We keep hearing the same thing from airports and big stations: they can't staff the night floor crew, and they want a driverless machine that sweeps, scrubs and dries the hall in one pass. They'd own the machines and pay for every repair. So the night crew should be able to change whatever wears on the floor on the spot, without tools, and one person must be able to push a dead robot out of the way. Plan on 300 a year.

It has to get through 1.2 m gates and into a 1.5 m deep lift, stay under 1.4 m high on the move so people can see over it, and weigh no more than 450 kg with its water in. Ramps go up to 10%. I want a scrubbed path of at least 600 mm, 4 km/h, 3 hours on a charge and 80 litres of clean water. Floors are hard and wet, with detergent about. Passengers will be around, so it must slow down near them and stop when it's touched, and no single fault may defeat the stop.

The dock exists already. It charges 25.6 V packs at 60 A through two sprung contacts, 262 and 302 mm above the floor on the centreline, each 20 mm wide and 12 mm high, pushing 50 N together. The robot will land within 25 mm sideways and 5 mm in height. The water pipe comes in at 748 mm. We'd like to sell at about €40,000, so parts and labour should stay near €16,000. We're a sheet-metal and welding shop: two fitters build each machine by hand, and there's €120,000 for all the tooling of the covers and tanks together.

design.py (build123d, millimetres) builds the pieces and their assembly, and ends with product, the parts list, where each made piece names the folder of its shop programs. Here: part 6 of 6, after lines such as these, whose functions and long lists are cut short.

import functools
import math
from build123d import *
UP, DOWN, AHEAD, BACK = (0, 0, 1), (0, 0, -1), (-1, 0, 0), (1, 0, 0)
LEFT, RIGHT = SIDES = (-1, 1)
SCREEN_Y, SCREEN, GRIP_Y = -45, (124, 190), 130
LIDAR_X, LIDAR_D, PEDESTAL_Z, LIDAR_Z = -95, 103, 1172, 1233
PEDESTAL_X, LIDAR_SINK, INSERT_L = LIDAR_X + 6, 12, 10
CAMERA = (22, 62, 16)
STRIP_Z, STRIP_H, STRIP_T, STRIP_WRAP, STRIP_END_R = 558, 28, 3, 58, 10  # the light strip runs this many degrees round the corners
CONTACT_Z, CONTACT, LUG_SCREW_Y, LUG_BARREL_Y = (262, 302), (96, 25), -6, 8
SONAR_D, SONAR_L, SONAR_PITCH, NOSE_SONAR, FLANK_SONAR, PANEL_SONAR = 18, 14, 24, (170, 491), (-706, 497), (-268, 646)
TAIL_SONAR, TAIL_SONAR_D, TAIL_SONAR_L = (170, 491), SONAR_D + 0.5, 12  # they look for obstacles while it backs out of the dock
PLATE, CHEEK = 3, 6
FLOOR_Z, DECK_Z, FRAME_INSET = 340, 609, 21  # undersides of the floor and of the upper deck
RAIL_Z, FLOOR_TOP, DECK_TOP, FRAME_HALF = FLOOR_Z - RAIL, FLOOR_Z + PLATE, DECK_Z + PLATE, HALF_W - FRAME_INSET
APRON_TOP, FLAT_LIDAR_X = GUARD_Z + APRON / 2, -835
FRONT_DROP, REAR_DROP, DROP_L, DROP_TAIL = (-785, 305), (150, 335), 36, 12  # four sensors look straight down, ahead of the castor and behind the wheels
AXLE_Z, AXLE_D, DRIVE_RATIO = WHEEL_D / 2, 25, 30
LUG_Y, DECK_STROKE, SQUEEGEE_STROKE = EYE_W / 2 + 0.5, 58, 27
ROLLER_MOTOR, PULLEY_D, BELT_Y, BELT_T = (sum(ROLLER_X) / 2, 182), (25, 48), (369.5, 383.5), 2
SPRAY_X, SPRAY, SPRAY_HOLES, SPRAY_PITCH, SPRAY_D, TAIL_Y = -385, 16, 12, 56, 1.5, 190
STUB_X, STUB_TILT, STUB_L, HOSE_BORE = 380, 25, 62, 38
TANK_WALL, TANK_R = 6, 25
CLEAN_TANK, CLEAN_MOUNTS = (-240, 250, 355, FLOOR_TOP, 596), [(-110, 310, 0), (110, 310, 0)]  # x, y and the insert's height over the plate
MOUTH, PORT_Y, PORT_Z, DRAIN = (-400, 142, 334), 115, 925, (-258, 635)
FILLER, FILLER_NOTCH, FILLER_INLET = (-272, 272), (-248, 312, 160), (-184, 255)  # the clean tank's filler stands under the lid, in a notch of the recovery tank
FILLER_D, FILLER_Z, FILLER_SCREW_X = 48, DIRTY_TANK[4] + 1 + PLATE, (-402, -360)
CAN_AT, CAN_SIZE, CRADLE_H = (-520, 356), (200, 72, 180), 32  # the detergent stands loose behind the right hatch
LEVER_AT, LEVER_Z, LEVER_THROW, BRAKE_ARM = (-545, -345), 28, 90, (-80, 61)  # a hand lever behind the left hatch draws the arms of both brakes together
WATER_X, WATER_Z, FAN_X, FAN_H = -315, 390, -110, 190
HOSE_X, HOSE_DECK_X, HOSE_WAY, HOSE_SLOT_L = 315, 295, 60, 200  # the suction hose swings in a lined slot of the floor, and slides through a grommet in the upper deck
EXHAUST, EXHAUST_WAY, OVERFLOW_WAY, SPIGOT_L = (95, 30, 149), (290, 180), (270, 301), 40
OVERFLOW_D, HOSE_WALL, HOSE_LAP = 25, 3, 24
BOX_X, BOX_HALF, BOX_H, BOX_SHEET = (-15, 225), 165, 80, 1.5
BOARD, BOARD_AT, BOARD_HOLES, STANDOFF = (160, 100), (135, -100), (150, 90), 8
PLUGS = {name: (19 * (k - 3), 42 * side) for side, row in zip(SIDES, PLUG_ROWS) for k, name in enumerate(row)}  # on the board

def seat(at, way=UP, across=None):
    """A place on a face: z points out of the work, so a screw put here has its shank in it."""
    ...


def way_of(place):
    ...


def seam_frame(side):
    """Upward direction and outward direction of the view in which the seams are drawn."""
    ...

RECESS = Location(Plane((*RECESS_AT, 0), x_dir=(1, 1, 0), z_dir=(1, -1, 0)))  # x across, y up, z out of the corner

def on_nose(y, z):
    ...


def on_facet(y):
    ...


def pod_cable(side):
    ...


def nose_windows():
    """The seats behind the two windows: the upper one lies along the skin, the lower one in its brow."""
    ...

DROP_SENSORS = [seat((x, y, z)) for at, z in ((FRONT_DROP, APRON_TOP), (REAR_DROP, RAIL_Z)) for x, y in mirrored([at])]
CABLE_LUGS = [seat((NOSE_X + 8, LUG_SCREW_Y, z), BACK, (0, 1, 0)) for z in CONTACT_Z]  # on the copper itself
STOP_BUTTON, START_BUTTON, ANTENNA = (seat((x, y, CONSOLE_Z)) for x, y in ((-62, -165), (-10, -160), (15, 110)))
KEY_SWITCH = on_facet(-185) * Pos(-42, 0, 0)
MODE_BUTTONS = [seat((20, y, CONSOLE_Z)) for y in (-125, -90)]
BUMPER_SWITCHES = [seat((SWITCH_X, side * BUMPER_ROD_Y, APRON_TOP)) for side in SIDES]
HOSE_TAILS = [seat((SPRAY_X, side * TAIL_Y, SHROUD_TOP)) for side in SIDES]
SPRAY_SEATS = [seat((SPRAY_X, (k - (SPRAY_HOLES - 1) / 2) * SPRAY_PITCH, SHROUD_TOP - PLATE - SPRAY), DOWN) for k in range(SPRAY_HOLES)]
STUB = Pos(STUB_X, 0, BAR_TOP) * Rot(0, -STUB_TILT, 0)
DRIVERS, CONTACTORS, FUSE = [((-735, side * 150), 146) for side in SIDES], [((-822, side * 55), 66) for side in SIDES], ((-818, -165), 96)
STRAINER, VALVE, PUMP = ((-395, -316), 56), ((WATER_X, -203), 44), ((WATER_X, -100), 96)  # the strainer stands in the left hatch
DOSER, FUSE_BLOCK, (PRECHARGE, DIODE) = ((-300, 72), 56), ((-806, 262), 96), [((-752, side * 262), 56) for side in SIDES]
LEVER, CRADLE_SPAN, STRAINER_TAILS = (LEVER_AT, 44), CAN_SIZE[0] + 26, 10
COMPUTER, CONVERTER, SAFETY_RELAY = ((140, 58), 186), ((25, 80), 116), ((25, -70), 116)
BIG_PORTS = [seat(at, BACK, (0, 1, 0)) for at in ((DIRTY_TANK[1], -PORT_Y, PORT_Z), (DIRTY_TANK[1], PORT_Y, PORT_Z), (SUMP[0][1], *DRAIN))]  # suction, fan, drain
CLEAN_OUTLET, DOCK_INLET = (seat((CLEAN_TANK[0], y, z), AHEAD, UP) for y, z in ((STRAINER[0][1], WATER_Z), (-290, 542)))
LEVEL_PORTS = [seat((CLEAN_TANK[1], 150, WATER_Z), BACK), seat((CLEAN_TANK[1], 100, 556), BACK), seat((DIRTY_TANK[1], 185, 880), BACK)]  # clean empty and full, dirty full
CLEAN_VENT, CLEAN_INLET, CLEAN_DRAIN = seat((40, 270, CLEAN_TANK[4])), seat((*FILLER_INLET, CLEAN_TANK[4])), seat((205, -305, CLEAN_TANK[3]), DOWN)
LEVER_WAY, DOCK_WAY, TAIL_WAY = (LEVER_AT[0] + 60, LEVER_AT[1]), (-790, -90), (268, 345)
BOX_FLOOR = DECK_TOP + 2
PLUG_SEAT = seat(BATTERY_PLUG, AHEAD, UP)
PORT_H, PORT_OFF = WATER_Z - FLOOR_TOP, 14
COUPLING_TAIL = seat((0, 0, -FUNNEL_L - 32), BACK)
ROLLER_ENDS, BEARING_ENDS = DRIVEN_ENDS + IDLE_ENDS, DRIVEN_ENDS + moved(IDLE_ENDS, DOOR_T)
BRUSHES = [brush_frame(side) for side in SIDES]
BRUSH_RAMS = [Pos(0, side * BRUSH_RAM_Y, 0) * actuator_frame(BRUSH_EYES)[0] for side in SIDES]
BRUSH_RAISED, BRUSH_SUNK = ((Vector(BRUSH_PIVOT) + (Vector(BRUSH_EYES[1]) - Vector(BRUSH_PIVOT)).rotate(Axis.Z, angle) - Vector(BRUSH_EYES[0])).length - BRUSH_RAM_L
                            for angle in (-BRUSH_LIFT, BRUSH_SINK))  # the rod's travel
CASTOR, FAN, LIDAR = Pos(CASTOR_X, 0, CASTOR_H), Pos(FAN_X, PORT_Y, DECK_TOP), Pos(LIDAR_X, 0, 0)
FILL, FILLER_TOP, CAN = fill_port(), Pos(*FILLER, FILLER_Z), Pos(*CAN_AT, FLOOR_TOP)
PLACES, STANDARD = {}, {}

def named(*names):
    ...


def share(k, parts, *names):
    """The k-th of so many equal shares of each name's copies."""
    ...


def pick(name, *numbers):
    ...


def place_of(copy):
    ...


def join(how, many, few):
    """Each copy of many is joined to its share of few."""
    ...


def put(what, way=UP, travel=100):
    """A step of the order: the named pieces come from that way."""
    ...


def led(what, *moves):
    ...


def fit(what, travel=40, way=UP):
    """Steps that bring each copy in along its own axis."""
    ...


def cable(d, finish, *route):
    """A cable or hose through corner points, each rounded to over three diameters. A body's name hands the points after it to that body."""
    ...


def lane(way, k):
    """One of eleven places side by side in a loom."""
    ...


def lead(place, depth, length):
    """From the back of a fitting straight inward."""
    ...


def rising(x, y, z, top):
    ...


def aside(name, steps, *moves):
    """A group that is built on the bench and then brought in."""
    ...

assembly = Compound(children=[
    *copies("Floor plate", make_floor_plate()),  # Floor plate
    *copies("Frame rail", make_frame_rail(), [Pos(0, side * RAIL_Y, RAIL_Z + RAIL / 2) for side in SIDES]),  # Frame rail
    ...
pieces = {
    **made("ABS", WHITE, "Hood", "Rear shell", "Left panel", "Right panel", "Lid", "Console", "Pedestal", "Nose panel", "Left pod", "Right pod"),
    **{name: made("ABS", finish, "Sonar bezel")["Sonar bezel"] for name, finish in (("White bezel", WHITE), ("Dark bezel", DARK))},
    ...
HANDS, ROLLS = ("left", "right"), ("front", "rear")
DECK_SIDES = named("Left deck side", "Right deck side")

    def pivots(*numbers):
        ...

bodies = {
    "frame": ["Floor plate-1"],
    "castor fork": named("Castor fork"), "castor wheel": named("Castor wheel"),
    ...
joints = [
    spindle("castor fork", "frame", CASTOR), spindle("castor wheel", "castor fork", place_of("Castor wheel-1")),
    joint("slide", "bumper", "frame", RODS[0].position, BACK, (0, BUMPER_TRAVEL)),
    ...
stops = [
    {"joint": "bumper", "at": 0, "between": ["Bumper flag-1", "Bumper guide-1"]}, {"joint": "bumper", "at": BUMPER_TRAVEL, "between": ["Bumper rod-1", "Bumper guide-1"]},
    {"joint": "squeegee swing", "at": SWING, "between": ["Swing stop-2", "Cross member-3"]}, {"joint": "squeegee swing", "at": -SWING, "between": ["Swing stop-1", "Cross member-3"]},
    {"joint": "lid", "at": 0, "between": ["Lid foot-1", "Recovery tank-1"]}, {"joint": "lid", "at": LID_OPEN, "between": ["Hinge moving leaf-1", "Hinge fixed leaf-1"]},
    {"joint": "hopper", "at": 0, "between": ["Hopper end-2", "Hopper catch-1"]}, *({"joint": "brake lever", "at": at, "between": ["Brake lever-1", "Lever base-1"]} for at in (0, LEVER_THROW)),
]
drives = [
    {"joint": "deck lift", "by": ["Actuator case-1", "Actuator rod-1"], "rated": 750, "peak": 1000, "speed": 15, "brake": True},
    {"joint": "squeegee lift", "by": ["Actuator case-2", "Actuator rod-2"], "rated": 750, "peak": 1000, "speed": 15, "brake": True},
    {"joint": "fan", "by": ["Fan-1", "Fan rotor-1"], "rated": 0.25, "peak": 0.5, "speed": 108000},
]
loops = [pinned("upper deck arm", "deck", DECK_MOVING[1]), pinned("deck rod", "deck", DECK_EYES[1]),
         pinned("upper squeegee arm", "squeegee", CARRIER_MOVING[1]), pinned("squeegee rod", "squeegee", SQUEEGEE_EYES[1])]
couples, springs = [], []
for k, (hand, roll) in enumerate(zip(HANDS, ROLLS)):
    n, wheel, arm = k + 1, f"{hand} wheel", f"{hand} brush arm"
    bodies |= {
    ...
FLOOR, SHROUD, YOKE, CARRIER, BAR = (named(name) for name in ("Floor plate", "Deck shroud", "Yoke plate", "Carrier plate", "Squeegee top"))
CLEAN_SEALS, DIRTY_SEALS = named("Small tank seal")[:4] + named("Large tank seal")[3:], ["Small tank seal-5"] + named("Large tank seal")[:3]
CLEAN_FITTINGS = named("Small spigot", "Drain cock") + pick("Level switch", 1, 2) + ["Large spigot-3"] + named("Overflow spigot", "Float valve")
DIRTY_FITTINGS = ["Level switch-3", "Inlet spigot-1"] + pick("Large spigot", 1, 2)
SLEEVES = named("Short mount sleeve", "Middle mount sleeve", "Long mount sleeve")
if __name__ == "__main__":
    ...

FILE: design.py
    joins = [
        # MIG welds on the painted steel
        *join("weld", named("Frame rail", "Cross member", "Sill", "Frame post", "Drive bracket", "Drive gusset", "Deck hanger", "Brush hanger", "Spring lug", "Lift beam", "Actuator gallows"), FLOOR),
        *join("weld", named("Exhaust stub", "Battery runner", "Mast post"), FLOOR), ["Mast cap-1", "Mast post-1", "weld"],
        *join("weld", named("Actuator gallows"), named("Lift beam")), *join("weld", pick("Frame post", 1, 2, 3, 4), named("Deck beam")),
        *(weld for rail in named("Frame rail") for weld in join("weld", named("Cross member"), [rail])),
        *join("weld", named("Post cap"), named("Frame post")), *join("weld", named("Drive gusset"), named("Drive bracket")), *join("weld", named("Drive bracket"), named("Frame rail")),
        *join("weld", pick("Cross member", 1, 2), named("Castor bracket")), *join("weld", named("Deck hanger"), ["Cross member-2"]), ["Swing pin-1", "Cross member-3", "weld"],
        *join("weld", named("Apron hanger"), named("Frame rail")), *join("weld", named("Apron hanger", "Guard tube"), named("Apron")),
        *join("weld", named("Bumper rod"), named("Bumper tube")), *join("weld", named("Mast foot", "Mast head", "Console spine"), named("Mast")),
        *join("weld", named("Console rib"), named("Console spine")), *join("weld", named("Console rib"), named("Dash plate")),
        *join("weld", named("Slot wall"), named("Apron")), *join("weld", named("Sensor tab"), named("Frame rail")),
        # TIG welds on the stainless steel
        *join("weld", named("Arm link"), named("Arm tube")), *join("weld", DECK_SIDES + named("Spray bar", "Deck tower") + pick("Clevis lug", 1, 2), SHROUD),
        *join("weld", DECK_SIDES, named("Spray bar")), *(weld for side in DECK_SIDES for weld in join("weld", named("Hopper rail"), [side])),
        *join("weld", named("Flap spacer", "Flap pin"), 2 * ["Hopper end-1", DECK_SIDES[1]]),
        *join("weld", named("Hopper end"), named("Hopper pan")), *join("weld", named("Brush shelf", "Brush arm hub"), 2 * named("Brush cheek")),
        *join("weld", named("Yoke hub", "Yoke cheek") + pick("Clevis lug", 3, 4), YOKE), *join("weld", named("Carrier tower") + pick("Clevis lug", 5, 6), CARRIER),
        *join("weld", named("Rear wall", "Front wall", "Hose stub"), BAR),
        # Hot-air welds on the polyethylene
        *join("weld", named("Body boss"), named("Lower body")),
        # Pressed, set, clipped or laid in
        *join("press", named("Door pin"), DECK_SIDES), *join("press", named("Boss insert"), named("Body boss")),
        ["Battery plug-1", "Battery-1", "press"], ["Detergent can-1", "Can cradle-1", "rests"],
        *join("press", named("Arm bush"), [link for k in range(4) for link in 2 * share(k, 4, "Arm link")]), *join("press", named("Brush bush"), named("Brush arm hub")),
        *join("press", named("Yoke bush"), named("Yoke hub")), *join("press", named("Axle bearing inner"), named("Axle shaft")), *join("press", named("Axle bearing outer"), named("Axle housing")),
        *join("press", named("Axle seal"), named("Seal cover")), *join("press", named("Roller bearing outer"), named("Bearing carrier")),
        *join("press", named("Roller bearing inner"), named("Drive stub", "Idler stub")), *join("snap", named("Wheel cap"), pick("End washer", 1, 2)),
        *join("press", named("Pedestal insert"), named("Pedestal")), *join("press", named("Lid insert"), named("Lid block")), *join("clamp", named("Hose clip"), named("Fan elbow")),
        ["Fan elbow-1", "Large spigot-1", "press"], ["Fan elbow-1", "Fan-1", "press"],
        *join("press", named("Board standoff"), named("Electronics tray")), ["Mast grommet-1", "Mast-1", "press"], ["Head grommet-1", "Mast head-1", "press"],
        *join("press", named("Floor grommet", "Slot trim"), FLOOR), *join("press", named("Deck grommet", "Hose grommet"), named("Upper deck")), *join("press", named("Box grommet"), named("Electronics tray")),
        *join("press", CLEAN_SEALS, named("Clean tank")), *join("press", DIRTY_SEALS, named("Recovery tank")),
        *join("press", CLEAN_FITTINGS + DIRTY_FITTINGS, CLEAN_SEALS + DIRTY_SEALS),
        ["Float cage-1", "Large spigot-1", "press"], ["Debris basket-1", "Recovery tank-1", "rests"], ["Inlet hose-1", "Inlet spigot-1", "press"],
        ["Drain link-1", "Large spigot-2", "press"], *join("press", named("Drain link", "Drain hose"), named("Drain connector")),
        *join("clamp", named("Drain clip"), 2 * named("Drain link") + named("Drain hose", "Inlet hose")), ["Hose holder-1", "Drain hose-1", "clamp"],
        *join("crimp", named("Floor nut"), FLOOR), *join("crimp", named("Small deck nut", "Large deck nut"), named("Upper deck")),
        *join("crimp", pick("Cover nut", 1, 3), pick("Frame post", 1, 2)), *join("crimp", pick("Cover nut", 2, 5, 6, 4, 7, 8), named("Sill")), *join("crimp", named("Rail nut"), named("Frame rail")),
        *join("crimp", named("Bracket nut"), named("Shell bracket")), *join("crimp", named("Recess nut"), named("Recess bracket")), *join("crimp", named("Knob nut"), BAR),
        *join("crimp", named("Runner nut"), named("Battery runner")), *join("crimp", named("Lug nut"), named("Side lug", "Tail lug")),
        *join("press", named("Tank insert")[:4], named("Clean tank")), *join("press", named("Tank insert")[4:], named("Recovery tank")),
        # Bonded; cameras, screen and ultrasonic sensors sit on foam tape and can be cut free
        *join("glue", named("Tyre"), named("Wheel")), *join("glue", named("White bezel"), named("Left panel", "Right panel") + 2 * named("Rear shell")),
        *join("glue", named("Panel sonar"), named("White bezel")), *join("glue", named("Nose sonar")[:4] + named("Dark bezel"), named("Nose cover")),
        *join("glue", named("Nose sonar")[4:], named("Dark bezel")), ["Tank pad-1", "Upper deck-1", "glue"],
        ["Port funnel-1", "Nose panel-1", "glue"], *join("glue", named("Port flap", "Dock coupling"), named("Port funnel")),
        *join("glue", named("Shell bracket"), named("Hood")), ["Nose panel-1", "Hood-1", "glue"], *join("glue", named("Left pod", "Right pod"), named("Left panel", "Right panel")),
        *join("glue", named("Lid block", "Lid foot"), named("Lid")), ["Dash plate-1", "Console-1", "glue"], ["Dock receiver-1", "Nose cover-1", "glue"],
        *join("glue", pick("Camera", 1, 2), named("Nose panel")), *join("glue", pick("Camera", 3, 4), named("Left pod", "Right pod")), ["Screen-1", "Console-1", "glue"],
        *join("glue", named("Diffuser", "Contact block") + pick("Cover boss", 1, 2, 3, 4, 9, 10), named("Nose cover")), ["LED tape-1", "Diffuser-1", "glue"],
        ["Tank gasket-1", "Tank lid-1", "glue"], *join("glue", named("Cover boss")[4:8], named("Skirt")),
        *join("glue", named("Magnet boss"), named("Hatch")), *join("glue", named("Magnet"), named("Magnet boss")),
        *join("magnet", named("Magnet"), pick("Frame post", 1, 3, 2, 4)),
    ]

    def outward(k, distance):
        return (0, SIDES[k] * distance, 0)

    def arm_steps(k, name, *moves):
        tube, links, bushes = (share(k, 4, part) for part in ("Arm tube", "Arm link", "Arm bush"))
        return aside(name, put(tube) + put(links[:1], outward(0, 1), 20) + put(links[1:], outward(1, 1), 20) + fit(bushes, 20, DOWN), *moves)

    def axle_steps(k):
        own = functools.partial(share, k, 2)
        inner, outer = (list(rings) for rings in zip(own("Axle bearing inner"), own("Axle bearing outer")))
        shaft = put(own("Axle shaft")) + fit(inner, 80, DOWN) + fit(outer, 90) + fit(own("Axle housing"), 130, DOWN)
        cover = aside(f"{HANDS[k]} seal", put(own("Seal cover")) + fit(own("Axle seal"), 20), outward(k, 80))
        rest = fit(own("Seal cover screw")) + fit(own("Seal sleeve"), 80) + fit(own("Gearbox key", "Wheel key"), 20, BACK)
        return put(own("Drive gearbox", "Drive output", "Drive stator", "Drive rotor", "Drive brake", "Drive encoder"), DOWN, 200) + aside(f"{HANDS[k]} axle", shaft + cover + rest, outward(k, 200))

    def brush_steps(k):
        own = functools.partial(share, k, 2)
        steps = (put(own("Brush cheek")) + put(own("Brush shelf"), outward(k, 1), 30) + fit(own("Brush arm hub"), 20) + fit(own("Brush bush"), 20, DOWN)
                 + put(own("Brush lift case", "Brush lift rod"), outward(k, -1), 30) + fit(own("Lower lift pin"), 30) + fit(own("Lift pin nut"), 15)
                 + fit(own("Brush motor", "Brush motor shaft"), 60) + fit(own("Brush motor screw")))
        return aside(f"{HANDS[k]} brush unit", steps, (0, 0, -300))

    def pivot_steps(*numbers):
        screws, nuts = pivots(*numbers)[:2 * len(numbers)], pivots(*numbers)[2 * len(numbers):]
        return fit(screws, 36) + fit(nuts, 15)

    def tank_steps(tank, inserts, seals, fittings):
        return put(tank) + fit(inserts + seals, 30) + fit(fittings, 140)

    def mount_steps(k):
        stack = (share(k, 2, "Mount bush"), SLEEVES[4 * k:4 * k + 4], share(k, 2, "Mount washer"), named("Tank screw", "Long tank screw")[4 * k:4 * k + 4])
        return [step for parts in stack for n in (0, 1) for step in led(parts[n::2], (0, 0, -32), (-15, 0, 0), outward(n, 200))]

    def flap_steps(k):
        own = functools.partial(share, k, 2)
        return put(own("Flap holder"), outward(k, 1), 20) + put(own("Deck flap"), outward(k, 1), 20) + fit(own("Flap screw", "Thumb screw"), 30)

    roller_motors = [step for k in (0, 1) for step in led(share(k, 2, "Roller motor", "Roller motor rotor"), outward(k, 42), (0, 0, 150))]
    deck_steps = [
        *put("Deck shroud"), *put("Spray bar", DOWN, 130), *(step for k in (0, 1) for step in put([DECK_SIDES[k]], outward(k, 1), 20)), *fit("Door pin", 20),
        *put("Hopper rail", outward(0, 1), 720), *fit(share(1, 2, "Flap spacer", "Flap pin"), 20), *fit("Hopper catch", 20),
        *put("Deck tower", UP, 30), *put(pick("Clevis lug", 1, 2), UP, 30), *fit("Hose tail"), *put("Roller brush", DOWN, 130),
        *(step for k, stub in enumerate(named("Drive stub", "Idler stub"))
          for step in aside(f"stub {k + 1}", put([stub]) + fit([f"Roller key-{k + 1}"], 20, BACK) + fit(pick("Roller spring", k - 1) if k > 1 else [], 30, DOWN), tuple(way_of(ROLLER_ENDS[k]) * 60))),
        *fit("Roller door"), *fit("Door knob"), *(step for k in range(4) for step in fit(share(k, 4, "Roller bearing inner", "Roller bearing outer"), 50)),
        *fit("Bearing carrier", 50), *fit("Pulley key", 15, BACK), *fit("Carrier screw"), *roller_motors, *fit("Roller motor screw"), *fit("Roller pulley"), *fit("Motor pulley"),
        *fit("Stub washer", 15), *fit("Pulley washer", 15), *fit("Stub screw", 20), *fit("Pulley screw", 20),
        {"put": named("Belt"), "in_place": "wound"}, *fit("Belt guard", 50), *fit("Guard screw", 60),
        *flap_steps(1),
    ]
    hopper_steps = [*put("Hopper pan"), *(step for k in (0, 1) for step in put(share(k, 2, "Hopper end"), outward(k, 1), 20)), *fit(share(0, 2, "Flap spacer", "Flap pin"), 20), *flap_steps(0)]
    bar_steps = [
        *put("Squeegee top"), *put(named("Rear wall", "Front wall"), DOWN, 20), *put("Hose stub", UP, 20), *fit("Knob nut", 20),
        *put("Rear blade", BACK, 30), *put("Front blade", AHEAD, 30), *put("Rear strap", BACK, 30), *put("Front strap", AHEAD, 30), *fit("Strap screw", 14),
        *put("End roller", UP, 30), *fit("End roller pin", 50), *fit("End roller nut", 20),
        *(step for k in (0, 1) for step in aside(f"{HANDS[k]} castor", put(share(k, 2, "Bar castor fork", "Bar castor wheel")) + fit(share(k, 2, "Bar castor nut"), 30), (0, 0, -80))),
        *fit("Bar castor knob"),
    ]
    console_steps = [
        *put("Console"),
        *aside("mast", put("Mast") + put("Mast foot", DOWN, 20) + put("Mast head", UP, 20) + put("Console spine", BACK, 20) + fit("Console rib", 30) + fit("Dash plate", 20)
               + fit(named("Mast grommet", "Head grommet"), 10), (0, 0, -300)),
        *(step for names in (("Stop button", "Stop button head"), ("Start button", "Start button cap"), ("Key switch", "Key switch knob"), ("Jog encoder", "Jog wheel"),
                             ("Mode button",), ("Antenna",), ("Screen",)) for step in fit(named(*names), 60)),
        *fit(named("Large ring nut", "Small ring nut", "Antenna nut"), 60, DOWN),
        *aside("lidar", put("Pedestal") + fit("Pedestal insert", 20) + put(named("Lidar base", "Lidar window", "Lidar cap"), UP, 30) + fit("Lidar screw", 100), (0, 0, 40)),
        *(step for k in range(4) for step in led([f"Pedestal screw-{k + 1}"], (0, 0, -40), outward(k % 2, 40), (0, 0, -500))),
    ]
    lid_steps = [
        *put("Lid"), *put(named("Lid block", "Lid foot"), DOWN, 60), *fit("Lid insert", 20),
        *(step for k in (0, 1) for step in put(share(k, 2, "Hinge fixed leaf", "Hinge moving leaf"), DOWN, 30)), *fit("Lid screw", 30),
    ]
    shell_steps = [
        *put("Rear shell"), *(step for k, hand in enumerate(HANDS) for step in put(f"{hand.title()} panel", seam_frame(SIDES[k])[1], 60)),
        *fit("Panel screw"), *fit("Panel nut", 20), *fit("White bezel", 20), *fit("Panel sonar", 30),
        *(step for k, hand in enumerate(HANDS) for step in aside(f"{hand} pod", put(f"{hand.title()} pod") + fit([f"Camera-{k + 3}"], 70, DOWN), tuple(seam_frame(SIDES[k])[1] * 60))),
        *fit("Handle", 30), *fit("Handle washer", 10), *fit("Handle screw", 25),
    ]
    hood_steps = [
        *put("Hood"), *fit("Shell bracket", 40, (0, -1, 0)), *fit("Bracket nut", 20),
        *aside("nose panel", put("Nose panel") + fit(pick("Camera", 1, 2), 60, DOWN) + fit("Port funnel", 60, DOWN) + fit("Port flap", 20) + fit("Dock coupling", 30, DOWN), (60, 0, 0), (0, 0, -400)),
    ]
    nose_steps = [
        *put("Nose cover"), *put("Diffuser", AHEAD, 120), *put("LED tape", BACK, 250), *fit("Dark bezel", 20), *fit(named("Nose sonar", "Dock receiver"), 30), *fit(pick("Cover boss", 1, 2, 3, 4, 9, 10), 20, DOWN),
        *put("Contact block", BACK, 250), *put("Charging strip", AHEAD, 30), *fit("Contact screw", 250), *fit("Cable lug", 250), *fit("Terminal washer", 250), *fit("Terminal screw", 250),
    ]
    drain_steps = [
        *put("Drain connector"), *(step for k in (0, 1) for step in aside(f"bracket {k + 1}", put(share(k, 2, "Recess bracket")) + fit(share(k, 2, "Recess nut"), 20), tuple(way_of(RECESS) * 40))),
        *fit("Connector screw", 20), *aside("link", put("Drain link") + fit(["Drain clip-1"], 20, DOWN) + fit(["Drain clip-2"], 20), tuple(way_of(RECESS) * -30)),
    ]
    recess_steps = [*put("Hose recess"), *fit("Hose holder", 80), *fit("Holder screw", 80), *fit("Holder nut", 15), *fit("Drain hose", 80), *fit(["Drain clip-3"], 20, DOWN)]
    PAST_BEAMS = (0, 0, 25), (33, 0, 0), (0, 0, 300)
    order = [
        *put("Floor plate"), *put("Frame rail", DOWN), *put("Cross member", DOWN), *put("Sill", DOWN), *put("Frame post"), *put("Post cap", UP, 20),
        *put(named("Lift beam", "Exhaust stub", "Battery runner", "Mast post"), UP, 300), *put("Mast cap", UP, 20), *put("Actuator gallows"), *put("Deck beam"),
        *put("Drive bracket", DOWN), *put("Drive gusset", DOWN), *put("Castor bracket", DOWN), *put(named("Deck hanger", "Brush hanger", "Spring lug", "Swing pin", "Apron hanger"), DOWN, 200),
        *put("Apron", DOWN), *put("Guard tube", DOWN), *put("Slot wall", UP, 20), *put("Sensor tab", DOWN, 20),
        *led(named("Floor nut")[:-2], *PAST_BEAMS), *fit(named("Floor nut")[-2:] + named("Cover nut", "Rail nut", "Runner nut"), 20),
        *fit("Drop sensor", 60, DOWN), *led(pick("Drop sensor nut", 1, 2), (0, 0, 15), (80, 0, 0), (0, 0, -180)), *fit(pick("Drop sensor nut", 3, 4), 15, DOWN), *fit(named("Floor grommet", "Slot trim"), 10),
        *put("Tip post", DOWN), *fit("Tip post screw"), *put("Bumper guide", DOWN), *fit("Guide screw"),
        *led("Flat lidar", (0, 0, 15), (-150, 0, 0)), *fit("Flat lidar screw"),
        *aside("bumper", put("Bumper tube") + fit("Bumper rod", 30) + fit("Bumper spring", 100), (-150, 0, 0)), *fit("Bumper flag", 20), *fit("Bumper screw", 25), *fit("Bumper switch"),
        *put(named("Castor plate", "Castor fork", "Castor wheel"), DOWN, 200),
        *(step for k in range(4) for step in led([f"Castor bolt-{k + 1}"], (0, 0, 30), outward(k % 2, 120), (0, 0, 40), (150, 0, 0))
          + led([f"Castor nut-{k + 1}"], (0, 0, -16), outward(k % 2, 30), (0, 0, -170))),
        *aside("yoke", put("Yoke plate") + put("Yoke hub", DOWN, 40) + put(named("Yoke cheek") + pick("Clevis lug", 3, 4), DOWN, 30)
               + fit("Yoke bush", 30, DOWN) + fit("Swing stop") + put("Swing spring", UP, 20) + fit("Yoke spring post"), (0, 0, -300)),
        *put(["End washer-3"], DOWN, 20), *fit(["End bolt-3"]), *fit("Rail spring post", 45),
        *put(["Actuator case-1", "Actuator rod-1"], DOWN, 400), *fit(["Actuator pin-1"], 70), *fit(["Actuator nut-1"], 20),
        *arm_steps(1, "upper deck arm", (0, 0, -250)), *pivot_steps(3), *arm_steps(0, "lower deck arm", (0, 0, -250)), *pivot_steps(1),
        *aside("deck", deck_steps, (0, 0, -300)), *pivot_steps(2, 4), *fit(["Actuator pin-2"], 60), *fit(["Actuator nut-2"], 20),
        *brush_steps(0), *brush_steps(1), *fit("Brush pivot", 60), *fit("Brush stop"), *fit("Brush nut", 12), *fit("Upper lift pin"), *put("Brush spring", DOWN, 20), *fit("Upper spring post"),
        *(step for k in (0, 1) for step in led(share(k, 2, "Lower spring post"), outward(k, -110), (0, 0, -170))), *fit("Spring post nut", 10),
        *fit("Side brush", 130, DOWN), *fit("Side brush screw"),
        *arm_steps(3, "upper squeegee arm", (0, 0, -280)), *pivot_steps(7),
        *arm_steps(2, "lower squeegee arm", (0, 0, -250)), *pivot_steps(5),
        *led(["Actuator case-2", "Actuator rod-2"], (0, 0, -300)), *fit(["Actuator pin-3"], 60), *fit(["Actuator nut-3"], 20),
        *aside("carrier", put("Carrier plate") + put(named("Carrier tower") + pick("Clevis lug", 5, 6), UP, 30), (0, 0, -250)),
        *pivot_steps(6, 8), *fit(["Actuator pin-4"], 60), *fit(["Actuator nut-4"], 20),
        *axle_steps(0), *axle_steps(1), *fit("Drive screw", 60),
        *led("Motor driver", (0, 0, 20), (-20, 0, 0), (0, 0, 300)), *put(named("Contactor", "Main fuse", "Fuse block", "Precharge module", "Charging diode", "Can cradle", "Strainer"), UP, 300),
        *put(named("Lever base", "Brake lever"), UP, 300),
        *led(named("Water valve", "Water pump", "Dosing pump"), (0, 0, 25), (120, 0, 0), (0, 0, 300)),
        *fit(named("Floor unit screw")[:-6], 300), *led(named("Floor unit screw")[-6:], *PAST_BEAMS),
        *aside("clean tank", tank_steps("Clean tank", named("Tank insert")[:4], CLEAN_SEALS, CLEAN_FITTINGS), (0, 0, 300)), *mount_steps(0),
        *put("Exhaust foam", DOWN, 30), *fit("Baffle sleeve", 30), *put("Exhaust baffle", DOWN, 10), *fit("Baffle screw", 45),
        *aside("upper deck", put("Upper deck") + fit(named("Small deck nut", "Large deck nut", "Deck grommet", "Hose grommet"), 20), (0, 0, 100)), *fit("Deck screw"),
        *put("Tank pad"),
        *aside("recovery tank", tank_steps("Recovery tank", named("Tank insert")[4:], DIRTY_SEALS, DIRTY_FITTINGS) + led("Float cage", (-105, 0, 0), (0, 0, 200))
               + aside("inlet", put("Inlet hose") + fit(["Drain clip-4"], 20), (-105, 0, 0), (0, 0, 150)) + put("Debris basket", UP, 160)
               + aside("tank lid", put("Tank lid") + put("Tank gasket", DOWN, 20), (0, 0, 30)) + fit("Tank lid knob", 60)
               + aside("filler", put("Filler plate") + fit("Filler neck", 70) + fit("Filler nut", 60, DOWN) + fit("Filler cap", 20), (0, 0, 70)) + fit("Filler screw"), (0, 0, 100)),
        *mount_steps(1), *aside("drain", drain_steps, (HOSE_LAP + 4, 0, 0), (0, 0, 100)), *fit("Recess foot screw"),
        *aside("lower body", put("Lower body") + fit("Body boss", 30, DOWN) + fit("Boss insert", 20) + fit("Tail sonar", 30) + fit("Sonar nut", 20, DOWN), (0, 0, 900)),
        *fit("Body washer"), *fit("Body screw"), *fit("Boss screw", 20),
        *(step for k, lug in enumerate(named("Side lug", "Tail lug")) for step in aside(f"lug {k + 1}", put([lug]) + fit([f"Lug nut-{k + 1}"], 20), (0, 0, 60))), *fit("Lug screw"),
        *aside("fan", put(named("Fan", "Fan rotor")) + aside("elbow", put("Fan elbow") + fit("Hose clip", 20, DOWN), (0, 0, 40)), (30, 0, 0), (0, 0, 100)), *fit("Fan screw", 30),
        *aside("controller", put("Electronics tray") + fit("Box grommet", 10) + fit("Board standoff", 20, DOWN) + put("Controller board") + fit("Board screw"), (0, 0, 100)),
        *put(named("Computer", "Converter", "Safety relay")), *fit("Box unit screw", 100), *put("Electronics cover"), *fit("Box screw"),
        *aside("console", console_steps + aside("lid", lid_steps, (-60, 0, 0)) + fit("Hinge screw", 20) + fit("Hinge nut", 20), (0, 0, 500)), *fit("Mast screw", 30),
        *aside("recess", recess_steps, tuple(way_of(RECESS) * 100)), *fit("Recess screw"),
        *aside("rear shell", shell_steps, (0, 0, 700)), *fit(named("Rear shell screw", "Tail knob"), 30), *aside("hood", hood_steps, (0, 0, 700)), *fit("Hood screw", 25),
        *aside("nose", nose_steps, (-250, 0, 0)),
        *put("Battery", outward(1, 1), 750), *(step for k in (0, 1) for step in led(named("Battery screw")[k::2], (0, 0, 24), outward(k, 200))),
        *led("Battery plug", (-35, 0, 0), outward(0, 200)), *led("Detergent can", (0, 0, 36), outward(1, 150)),
        *(step for k, hand in enumerate(HANDS) for step in aside(f"{hand} skirt", put(share(k, 2, "Skirt")) + fit(named("Cover boss")[4 + 2 * k:6 + 2 * k], 20, DOWN), outward(k, 60))),
        *fit("Cover screw"),
        *(step for k, hand in enumerate(HANDS)
          for step in aside(f"{hand} hatch", put(share(k, 2, "Hatch")) + fit(share(k, 2, "Magnet boss"), 20, DOWN) + fit(share(k, 2, "Magnet"), 10, DOWN), outward(k, 60))),
        *(step for k, hand in enumerate(HANDS) for step in aside(f"{hand} wheel", put(share(k, 2, "Wheel")) + fit(share(k, 2, "Tyre"), 80), outward(k, 100))),
        *fit(pick("End washer", 1, 2), 20, (0, 1, 0)), *fit(pick("End bolt", 1, 2)), *fit("Wheel cap"),
        *aside("squeegee bar", bar_steps, (0, 0, -150)), *fit("Squeegee knob", 25), *aside("hopper", hopper_steps, outward(0, 780)),
    ]

    # Rails, all from the 25.6 V 230 Ah battery, through its plug (which isolates it) and the 150 A slow fuse. What hangs on that fuse alone is 35 or 25 mm2; every thinner lead has a fuse of its own.
    #   24 V drives, through two 250 A contactors in series: two motor drivers, and over the fuse block the fan (30 A) and the controller board (20 A).
    #     At work 63 A: rollers 2 x 12, fan 23, wheels 2 x 4, side brushes 2 x 2, brakes 2, water and light 2. With every motor at its rating 122 A; for seconds 215 A.
    #   24 V standby, 6 A, ahead of the contactors and over the fuse block (7.5 A): the converter, the safety relay and its sensors. The key switches both; off, they draw under 5 mA.
    #   Precharge, 2.6 A, round the contactors: it is fused with 5 A at both ends, in the fuse block.
    #   12 V, 10 A, from the converter: the computer, and through it lidars, cameras (5 V), screen, ultrasonic sensors and the docking receiver.
    #   Charging, 60 A, from the nose strips (16 mm2) through the ideal diode (25 mm2) to the main fuse: the strips stay dead, and it charges keyed off or flat.
    # The battery's shunt measures all current in and out; the computer reads charge, current and temperature over the plug's signal contacts.
    # Each side's driver (2 x 60 A) runs that side's wheel motor (25 A, 50 peak), brake (1 A) and encoder, and one roller motor (19 A, 40 peak).
    # The board switches side brushes (3 A each, 6 peak), pump, valve, doser, light strip and the fan's enable, reads the level switches and reverses the actuators (3 A each);
    #   both brush lifts (0.4 A each, with end switches) share the deck's output. The float valve shuts the dock's water without current.
    # Computer, drivers and board share one CAN line; battery and safety relay have the other. The safety relay precharges the drivers, closes both contactors and watches their mirror contacts.
    # The stop button and the brake lever's switch go to the safety relay, which drops both contactors and the drivers' torque; the brakes then close, unless the lever holds them open for pushing.
    # The relay reads speed and direction from the second output of both wheel encoders. Torque off and brakes on follow 60 ms after too high a speed or a barred direction.
    # It allows only 0.1 m/s when backing or with something in the flat lidar's field, and 0.05 m/s at the wheels when turning on the spot; the computer asks for the same near what the lower camera sees, low things and edges.
    # From 0.1 m/s down a wet 10% ramp (0.82 m/s2) it stops in 6 + 6.1 mm: within the 18 mm that the bumper has left once a switch trips, and the 130 mm by which the drop sensors lead the wheels.
    # After a bump or a drop ahead it may only creep backward, after a drop behind only forward.
    # Leads of two or more cores are drawn as one cable, and without their plugs, ties and hose clips
    RED, SHEATH, GREY, HOSE = "red rubber", "black rubber", "grey rubber", "#d8dde0 rubber"
    LEFT_LOOM = [(35, -120, 666), (-70, -120, 666), (-150, -200, 725), (-185, -342, 725), (-266, -342, 725), (-266, -342, 520)]
    RIGHT_LOOM = [(35, 120, 666), (-46, 120, 666), (-40, 230, 666), (-150, 342, 680), (-266, 342, 680), (-266, 342, 570)]
    LEFT_FLANK, RIGHT_FLANK = [(-690, -325, 535)], [(-266, 342, 358), (-350, 303, 358), (-690, 303, 358), (-700, 335, 530)]  # low on the right, under the battery's way out
    NOSE_LOOM = [(35, 60, 666), (-52, 60, 666), (-36, 130, 708), (-50, 240, 708), (-200, 345, 750), (-670, 345, 750), (-745, 290, 750)]
    CONSOLE_LOOM = [(5, -60, 666), (-48, -60, 666), (-48, -60, 740), (-48, -175, 800), (-48, -175, 970)]
    SENSOR_LOOM = [(35, 60, 666), (-45, 60, 666), (-45, 20, 740)]
    PLUS, MINUS = (lead(PLUG_SEAT * Pos(k * 14, 0, 0), -50, -80) for k in (-1, 1))

    def plug(name):
        return rising(BOARD_AT[0] + PLUGS[name][0], BOARD_AT[1] + PLUGS[name][1], DECK_TOP + STANDOFF + 1.6, 674)

    def port(y):
        return [(COMPUTER[0][0] - 64, y, 656), (58, y, 656)]

    def rear_port(y):
        return [(COMPUTER[0][0] + 64, y, 660), (BOX_X[1] + 10, y, 662)]

    def relay(y, row=1):
        return rising(SAFETY_RELAY[0][0] + 12 * row, y, BOX_FLOOR + 34, 670)

    def terminal(k, row, n, top):
        """On a motor driver, from above."""
        return rising(DRIVERS[k][0][0] + 32 * row, DRIVERS[k][0][1] + SIDES[k] * 22 * n, FLOOR_TOP + 48, top)[::-1]

    def stud(k, side, top):
        """On a contactor, from above."""
        return rising(CONTACTORS[k][0][0], CONTACTORS[k][0][1] + side * 13, FLOOR_TOP + 76, top)[::-1]

    def fuse(side, top):
        return rising(FUSE[0][0], FUSE[0][1] + side * 28, FLOOR_TOP + 42, top)[::-1]

    def branch(row, n, top):
        """On the fuse block, from above."""
        return rising(FUSE_BLOCK[0][0] + 10 * row, FUSE_BLOCK[0][1] + 22 * n, FLOOR_TOP + 34, top)[::-1]

    def coil(k):
        return [(-745, CONTACTORS[k][0][1], 460), (-745, CONTACTORS[k][0][1], 375), (CONTACTORS[k][0][0] + 25, CONTACTORS[k][0][1], 375)]

    def module(unit, side, top):
        """On the precharge or diode module, from above."""
        return rising(unit[0][0], unit[0][1] + side * 10, FLOOR_TOP + 30, top)[::-1]

    def lug(k):
        return lead(CABLE_LUGS[k] * Pos(LUG_BARREL_Y - LUG_SCREW_Y, 0, 0), -20, -26)

    def sonar(copy):
        return lead(place_of(copy), TAIL_SONAR_L if copy in named("Tail sonar") else SONAR_L, 22)

    def drop(k, top):
        """On a drop sensor, from above."""
        return rising(*tuple(DROP_SENSORS[k].position)[:2], DROP_SENSORS[k].position.Z + DROP_TAIL, top)[::-1]

    def panel_lead(place, depth):
        return lead(place, depth, 40)[::-1]

    cables = [
        cable(10, RED, *PLUS, *fuse(LEFT, 466)), cable(10, RED, *fuse(RIGHT, 465)[::-1], *stud(0, LEFT, 465)), cable(10, RED, *stud(0, RIGHT, 465)[::-1], *stud(1, LEFT, 465)),
        *(cable(10, RED, *stud(1, RIGHT, 470 + 12 * k)[::-1], *terminal(k, -1, -1, 470 + 12 * k)) for k in (0, 1)),
        *(cable(10, SHEATH, *MINUS, *terminal(k, -1, -2, 500)) for k in (0, 1)),
        cable(7, RED, *lug(1), (-826, 143, CONTACT_Z[1]), (-826, 143, 460), *module(DIODE, LEFT, 460)), cable(8.5, RED, *module(DIODE, RIGHT, 535)[::-1], *fuse(RIGHT, 535)),
        cable(7, SHEATH, *lug(0), (-826, 157, CONTACT_Z[0]), (-826, 157, 440), *terminal(1, -1, -2, 440)),
        cable(4, RED, *branch(0, -1, 578)[::-1], *module(PRECHARGE, RIGHT, 578)), cable(4, RED, *module(PRECHARGE, LEFT, 588)[::-1], *branch(0, 0, 588)),
        cable(8.5, RED, *fuse(RIGHT, 560)[::-1], *branch(-1, -1, 560)), cable(8.5, RED, *stud(1, RIGHT, 515)[::-1], *branch(1, -1, 515)),
        cable(7, SHEATH, *terminal(1, -1, -2, 428)[::-1], *branch(1, 0, 428)),
        cable(8, SHEATH, *plug("supply"), *lane(LEFT_LOOM + LEFT_FLANK, 0), *branch(-1, 0, 548)),
        cable(9, SHEATH, (FAN_X, PORT_Y + 50, 700), (FAN_X, 250, 700), (-170, 350, 715), (-275, 351, 715), (-275, 351, 376), (-350, 303, 376), (-715, 303, 376), (-755, 330, 450), *branch(-1, 1, 450)),
        cable(6, SHEATH, *rising(CONVERTER[0][0] + 20, 90, BOX_FLOOR + 32, 672), (5, 120, 666), *lane(RIGHT_LOOM[1:] + RIGHT_FLANK, 0), *branch(1, 1, 530)),
        cable(5, SHEATH, (CONVERTER[0][0] + 28, 80, 630), (COMPUTER[0][0] - 64, 80, 630)),
        cable(5, SHEATH, (CONVERTER[0][0] + 20, CONVERTER[0][1] - 49, 632), (SAFETY_RELAY[0][0] + 20, SAFETY_RELAY[0][1] + 49, 632)),
        # Safety: contactors with their mirror contacts, precharge, the drivers' torque, the brake lever, the drop sensors
        cable(6, GREY, *relay(-30), (50, 100, 676), *lane(RIGHT_LOOM + RIGHT_FLANK, 1), *coil(1)), cable(5, GREY, *coil(1)[::-1], *coil(0)),
        cable(4, GREY, *coil(0)[::-1], *module(PRECHARGE, 0, 460)),
        cable(5, GREY, *relay(-100), (0, -120, 674), *lane(LEFT_LOOM[1:] + LEFT_FLANK, 1), *terminal(0, -1, 1, 535)), cable(4, GREY, *terminal(0, -1, 1, 412)[::-1], *terminal(1, -1, 1, 412)),
        cable(4, GREY, (LEVER_AT[0] - 30, LEVER_AT[1], FLOOR_TOP + 14), (-630, LEVER_AT[1], FLOOR_TOP + 14), (-690, -300, 420), *lane(LEFT_LOOM[1:] + LEFT_FLANK, 7)[::-1], (0, -114, 674), *relay(-108)[::-1]),
        cable(4, GREY, *relay(-30, 0), (25, 114, 672), *lane(RIGHT_LOOM[1:] + RIGHT_FLANK[:3], 8), (-742, 310, 362), (-742, 310, 280), *drop(1, 230)),
        cable(4, GREY, *drop(1, 225)[::-1], (-812, 290, 225), (-812, 225, 258), (-812, -225, 258), (-812, -290, 225), *drop(0, 225)),
        *(cable(4, GREY, *relay(-52 - 32 * k), (70, 20 - 8 * k, 688), (190, 126 - 12 * k, 680), (292 + 16 * k, 124 - 8 * k, 676 - 12 * k), (292 + 16 * k, 120, 560), *by,
                *rising(TAIL_WAY[0], side * TAIL_WAY[1], 322, 440)[::-1], (REAR_DROP[0] + 40, side * REAR_DROP[1], 330), *drop(2 + (side > 0), 330))
          for k, (side, by) in enumerate(((RIGHT, [(330, 200, 500), (300, 300, 460)]), (LEFT, [(355, 60, 465), (345, -150, 465)])))),
        # CAN
        cable(4, GREY, *lead(PLUG_SEAT, -50, -50), *lane(LEFT_LOOM + LEFT_FLANK, 9)[::-1], *port(-22)[::-1]), cable(4, GREY, *relay(-24, -1), *port(4)[::-1]),
        cable(4, GREY, *plug("CAN")[:1], (192, -58, 650), (192, COMPUTER[0][1] - 83, 650)),
        cable(4, GREY, *port(135), *lane(RIGHT_LOOM + RIGHT_FLANK, 2), *terminal(1, -1, 0, 540)),
        cable(4, GREY, *terminal(1, -1, 0, 425)[::-1], *terminal(0, -1, 0, 425)),
        # Water parts, actuators and fan
        cable(5, SHEATH, *plug("pump"), *lane(LEFT_LOOM, 2), *rising(*PUMP[0], FLOOR_TOP + 142, 525)[::-1]),
        cable(4, SHEATH, *plug("valve"), *lane(LEFT_LOOM, 3), *rising(*VALVE[0], FLOOR_TOP + 94, 505)[::-1]),
        cable(4, SHEATH, *plug("doser"), (60, -40, 680), (60, 100, 680), *lane(RIGHT_LOOM, 3), *rising(*DOSER[0], FLOOR_TOP + 72, 565)[::-1]),
        cable(6, SHEATH, *plug("deck lift"), *lane(LEFT_LOOM, 4), (-268, -120, 505), (-268, -70, 455), "deck actuator", (-268, -22, 455)),
        cable(6, SHEATH, *plug("squeegee lift"), *lane(LEFT_LOOM, 5), (-258, -62, 520), (-262, -62, 250), (-170, -75, 250), "squeegee actuator", (9, -70, 245), (9, -22, 245)),
        cable(4, GREY, *plug("fan"), (60, 10, 684), *lane(SENSOR_LOOM[:2], 1), (FAN_X + 35, PORT_Y - 35, 674)),
        cable(4, GREY, *plug("clean level"), (160, -20, 680), (190, 120, 678), (300, 120, 672), (300, 120, 500), *lead(LEVEL_PORTS[0], -8, -50)[::-1]),
        cable(4, GREY, *plug("clean full"), (150, -30, 682), (190, 112, 678), (300, 112, 672), (300, 112, 590), *lead(LEVEL_PORTS[1], -8, -42)[::-1]),
        cable(4, GREY, *plug("dirty level"), (60, 20, 684), *lane(NOSE_LOOM[:4], 6), (-185, 205, 790), *lead(LEVEL_PORTS[2], -8, -37)[::-1]),
        # Sensors and controls
        cable(6, GREY, *port(45), *lane(SENSOR_LOOM[:1], 4), (-48, 52, 660), (-48, 0, 662), (LIDAR_X - 6, 0, 662), (LIDAR_X, 0, 900), (LIDAR_X, 0, PEDESTAL_Z - LIDAR_SINK)),
        cable(5, GREY, *port(115), *lane(RIGHT_LOOM + RIGHT_FLANK, 4), (-816, 150, 530), (-816, 150, 225), (FLAT_LIDAR_X, 90, 170), (FLAT_LIDAR_X, 30, 168)),
        cable(4, GREY, *relay(-40), (40, 90, 682), *lane(RIGHT_LOOM + RIGHT_FLANK, 5), (-816, 158, 550), (-816, 158, 250), *lead(BUMPER_SWITCHES[1], -56, -20)[::-1]),
        cable(4, GREY, *lead(BUMPER_SWITCHES[1], -56, -20), (-800, 120, 250), (-800, -120, 250), *lead(BUMPER_SWITCHES[0], -56, -20)[::-1]),
        cable(4, GREY, (FLAT_LIDAR_X, -30, 168), (FLAT_LIDAR_X, -120, 170), (-820, -160, 240), *lead(BUMPER_SWITCHES[0], -56, -20)[::-1]),
        *(cable(4, GREY, *port(60 + 8 * k), *lane(NOSE_LOOM, k), (-735, 120, 830), *lead(place, CAMERA[2], 26)[::-1]) for k, place in enumerate(nose_windows())),
        cable(4, SHEATH, *plug("light"), (62, 0, 680), *lane(NOSE_LOOM, 2), (-770, 66, 700), (-770, 66, 590), *lead(on_nose(100, STRIP_Z), 2, 40)[::-1]),
        cable(3, GREY, *port(76), *lane(NOSE_LOOM, 3), (-770, 54, 700), (-770, 54, 560), *sonar("Nose sonar-3")[::-1]),
        *(cable(3, GREY, *sonar(f"{name}-{k}"), *sonar(f"{name}-{k + 1}")[::-1]) for name, firsts in (("Nose sonar", (1, 2, 3)), ("Panel sonar", (1, 3, 5, 7)), ("Tail sonar", (1, 3))) for k in firsts),
        *(cable(3, GREY, *sonar(f"Nose sonar-{1 + 3 * (k // 2)}"), *(Pos(x, -SIDES[k // 2] * depth, 0) * place for x, depth in ((-50, 24), (-30, 12), (-SONAR_D / 2, 12))))
          for k, place in enumerate(PLACES["Nose sonar"][4:])),
        *(cable(4, GREY, *port(28 + 8 * k), *lane(SENSOR_LOOM, 3 + k), (-20, side * 30, 825), (-20, side * 240, 825), *lead(pod_cable(side), -12, 60)[::-1]) for k, side in enumerate(SIDES)),
        *(cable(3, GREY, *port(12 + 8 * k), *lane(SENSOR_LOOM, 5 + k), (0, side * 30, 805), (0, side * 240, 805), (-200, side * 378, 740), *sonar(f"Panel sonar-{2 + 2 * k}")[::-1])
          for k, side in enumerate(SIDES)),
        *(cable(3, GREY, *rear_port(118 + 4 * k), (260, 120, 680), (310, 110, 700), *sonar(f"Panel sonar-{5 + 2 * k}")[::-1]) for k in (0, 1)),
        cable(3, GREY, *rear_port(126), (300, 126, 666), (300, 126, 520), *sonar("Tail sonar-3")[::-1]),
        cable(3, GREY, *sonar("Tail sonar-3"), (355, 60, 491), (355, -60, 491), *sonar("Tail sonar-2")[::-1]),
        cable(3, GREY, *port(52), *lane(NOSE_LOOM, 4), (-776, 60, 700), (-776, 60, 570), (-844, 0, 520), *sonar("Dock receiver-1")[::-1]),
        *(cable(4, GREY, *port(84 + 8 * k), *lane(SENSOR_LOOM, k), (0, 40, 900), (0, place.position.Y, 950), *panel_lead(place, depth))
          for k, (place, depth) in enumerate(((on_facet(SCREEN_Y), 24), (on_facet(GRIP_Y), 36), (ANTENNA, 14)))),
        *(cable(4, GREY, *relay(-60 - 8 * k), *lane(CONSOLE_LOOM, k), *panel_lead(place, depth))
          for k, (place, depth) in enumerate(((STOP_BUTTON, 46), (START_BUTTON, 40), (KEY_SWITCH, 44)))),
        *(cable(3, GREY, *port(-8 - 8 * k), *lane(CONSOLE_LOOM, 5 + k), *panel_lead(place, 28)) for k, place in enumerate(MODE_BUTTONS)),
        # Hoses: suction, exhaust, filling from the dock and by hand, overflow, pick-up, water to the spray bar, detergent
        cable(44, SHEATH, "squeegee", STUB * Pos(0, 0, STUB_L), STUB * Pos(0, 0, STUB_L + 30), "frame", (HOSE_DECK_X + 10, 0, 440), (HOSE_DECK_X - 15, 0, PORT_Z), *lead(BIG_PORTS[0], -SPIGOT_L, -90)[::-1]),
        cable(46, SHEATH, *lead(FAN * seat(EXHAUST, BACK), 0, -30), (*EXHAUST_WAY, DECK_TOP + EXHAUST[2]), (*EXHAUST_WAY, FLOOR_TOP + SPIGOT_L)),
        cable(15, HOSE, FILL * COUPLING_TAIL * Pos(0, 0, 32), (*DOCK_WAY, 729), (*DOCK_WAY, 545), (-735, -290, 568), (-420, -290, 568), *lead(DOCK_INLET, -20, -45)[::-1]),
        cable(44, SHEATH, (*FILLER, FILLER_Z - 54), (*FILLER, 860), (*FILLER_INLET, 720), CLEAN_INLET * Pos(0, 0, SPIGOT_L)),
        cable(OVERFLOW_D + 6, HOSE, *lead(CLEAN_VENT, -SPIGOT_L, -108), (*OVERFLOW_WAY, CLEAN_TANK[4] + SPIGOT_L + 108), (*OVERFLOW_WAY, FLOOR_Z - 5)),
        cable(12, HOSE, *lead(CLEAN_OUTLET, TANK_WALL + 6, 20), (CLEAN_TANK[0] + 110, STRAINER[0][1], FLOOR_TOP + TANK_WALL + 7)),
        cable(15, HOSE, *lead(CLEAN_OUTLET, -20, -20), *((STRAINER[0][0] + x, STRAINER[0][1] - STRAINER_TAILS, WATER_Z) for x in (58, 38))),
        cable(15, HOSE, *((x, STRAINER[0][1] + STRAINER_TAILS, WATER_Z) for x in (STRAINER[0][0] + 38, WATER_X + PORT_OFF)), (WATER_X + PORT_OFF, VALVE[0][1] - 29, WATER_Z)),
        cable(15, HOSE, *((WATER_X + PORT_OFF, y, WATER_Z) for y in (VALVE[0][1] + 29, PUMP[0][1] - 54))),
        cable(12, HOSE, (WATER_X, PUMP[0][1] - 10, FLOOR_TOP - 16), (WATER_X, PUMP[0][1] - 10, 290), "deck", *lead(HOSE_TAILS[0], -22, -60)[::-1]),
        cable(12, HOSE, (WATER_X, PUMP[0][1] + 10, FLOOR_TOP - 16), (WATER_X, PUMP[0][1] + 10, 272), (-352, 0, 295), (-316, 100, 322), "deck", *lead(HOSE_TAILS[1], -22, -60)[::-1]),
        cable(6, HOSE, *rising(CAN_AT[0] + CAN_SIZE[0] / 2 - 30, CAN_AT[1], FLOOR_TOP + PLATE + CAN_SIZE[2] + 20, 575), (-372, 320, 575), (-255, 100, 565), (-255, 72, 360), (DOSER[0][0] + 20, 72, 360)),
        cable(6, HOSE, (DOSER[0][0] - 15, 72, 392), (-364, 72, 392), (-364, 40, 530), (-364, -100, 530), (-372, -100, 385), (WATER_X - 33, -100, 385)),
        # The brake release: its sleeve pushes on the left brake's arm, and its wire pulls on the right one's
        cable(5, SHEATH, (LEVER_AT[0] + 30, LEVER_AT[1], FLOOR_TOP + 16), (*LEVER_WAY, FLOOR_TOP + 16), (*LEVER_WAY, 322), (-190, -325, 322), (-130, -290, 240), (BRAKE_ARM[0], -130, AXLE_Z),
              (BRAKE_ARM[0], -BRAKE_ARM[1] - 2.5, AXLE_Z)),
        cable(2, "stainless steel", *((BRAKE_ARM[0], side * BRAKE_ARM[1], AXLE_Z) for side in SIDES)),
    ]
    for k, (side, hand) in enumerate(zip(SIDES, HANDS)):
        under = [(-667, side * 212, 440), (-667, side * 212, 278), (-570, side * 212, 278), (-490, side * 212, 318), (-266, side * 212, 318), (-206, side * 212, 245), (-75, side * 212, 235)]
        loom = [*plug("left brush"), *lane(LEFT_LOOM + LEFT_FLANK, 6)] if side == LEFT else [*plug("right brush"), (52, 90, 680), *lane(RIGHT_LOOM + RIGHT_FLANK[:2], 6), (-650, 308, 364)]
        to_box = LEFT_LOOM[1:] + LEFT_FLANK if side == LEFT else RIGHT_LOOM[1:] + RIGHT_FLANK[:2]
        cables += [
            cable(4, GREY, *relay((-116, -40)[k], 0), (5, side * 114, 672), *lane(to_box, 8 + k), *([(-672, -220, 500)], [(-655, 296, 362), (-672, 290, 440)])[k], *lane(under, 2),
                  (-64, side * 206, 160), (-64, side * 27, 160), (-25, side * 27, AXLE_Z)),
            cable(4, SHEATH, *plug("deck lift"), *([], [(56, -20, 684), (56, 100, 684)])[k], *lane((LEFT_LOOM + LEFT_FLANK, RIGHT_LOOM + RIGHT_FLANK[:2])[k], 10), (-727, side * 319, (530, 378)[k]), (-727, side * 319, 285),
                  f"{hand} brush actuator", *lead(BRUSH_RAMS[k] * seat((10, 0, 45), BACK), 0, -30)[::-1]),
            cable(10, "orange rubber", *terminal(k, 1, -1, 440)[::-1], *lane(under[:-1], 0), *rising(-50, side * 170, AXLE_Z + 15, 235)[::-1]),
            cable(4, SHEATH, *terminal(k, 1, 1, 432)[::-1], *lane(under, 3), (-58, side * 190, 183), (-58, side * 50, 183), (-31, side * 50, AXLE_Z + 31)),
            cable(4, GREY, *terminal(k, -1, 2, 448)[::-1], *lane(under, 1), (-64, side * 200, 171), (-64, side * 27, 171), (-18, side * 27, AXLE_Z + 18)),
            cable(8, "orange rubber", *terminal(k, 1, -2, 455)[::-1], (-667, side * 202, 455), (-667, side * 202, 255), (-560, side * 225, 255), (-470, side * 225, 170),
                  "deck", (-380, side * 225, ROLLER_MOTOR[1]), (ROLLER_MOTOR[0] - 50, side * 225, ROLLER_MOTOR[1])),
            cable(6, SHEATH, *loom, (-735, side * 315, (530, 372)[k]), (-735, side * 315, 270), f"{hand} brush arm", BRUSHES[k] * Pos(-75, 0, 225), BRUSHES[k] * Pos(-29, 0, 225)),
        ]

    RAISED = {"deck lift": -DECK_STROKE, "squeegee lift": -SQUEEGEE_STROKE, "left brush lift": BRUSH_RAISED, "right brush lift": BRUSH_RAISED}
    product = {
        "name": "Autonomous sweeper and scrubber-dryer",
        "yearly": 300,
        "pieces": pieces, "bodies": bodies, "joins": joins, "joints": joints, "loops": loops, "stops": stops, "couples": couples, "drives": drives, "springs": springs, "cables": cables, "order": order,
        "rolls": {"along": AHEAD, "wheels": [["left wheel", "Tyre-1"], ["right wheel", "Tyre-2"], ["castor wheel", "Castor wheel-1"]]},
        "tools": [{"on": "Clean tank-1", "at": (sum(CLEAN_TANK[:2]) / 2, 0, sum(CLEAN_TANK[3:]) / 2), "payload_kg": 80}],
        "carries": [{"on": FLOOR, "newtons": 800}, {"on": named("Upper deck"), "newtons": 700}],  # either tank full
        "show": [
            {"move": RAISED, "seconds": 1},
            {"move": {**dict.fromkeys(RAISED, 0), "left brush": -180, "right brush": 180, "front roller": -360, "rear roller": 360, "fan": 720}, "seconds": 1},
            {"move": {"roll": 600, "squeegee swing": 15, "left brush": -900, "right brush": 900, "front roller": -1800, "rear roller": 1800, "fan": 3600}, "seconds": 1.5, "steady": True},
            {"move": {"roll": 1200, "squeegee swing": 0, "left brush": -1620, "right brush": 1620, "front roller": -3240, "rear roller": 3240, "fan": 6480}, "seconds": 1.5, "steady": True},
            {"move": {**RAISED, "lid": 60}, "seconds": 1.2},
        ],
        "spec": {"size": (1330, 1040, LIDAR_Z), "grams": 280000, "volts": 25.6, "watts": 1700, "run_hours": 3, "flows": [
            # The stretches that run through solid pieces; the hoses before and after them are among the cables
            {"of": "water", "bar": 0.3, "in": tuple((HOSE_TAILS[0] * Pos(0, 0, 18)).position), "out": tuple((SPRAY_SEATS[0] * Pos(0, 0, -1)).position), "bore": SPRAY_D - 0.3},
            {"of": "air", "bar": 0.17, "in": tuple((BIG_PORTS[0] * Pos(0, 0, SPIGOT_L - 5)).position), "out": tuple((FAN * Pos(EXHAUST) * Pos(-5, 0, 0)).position), "bore": 25},
        ]},
    }
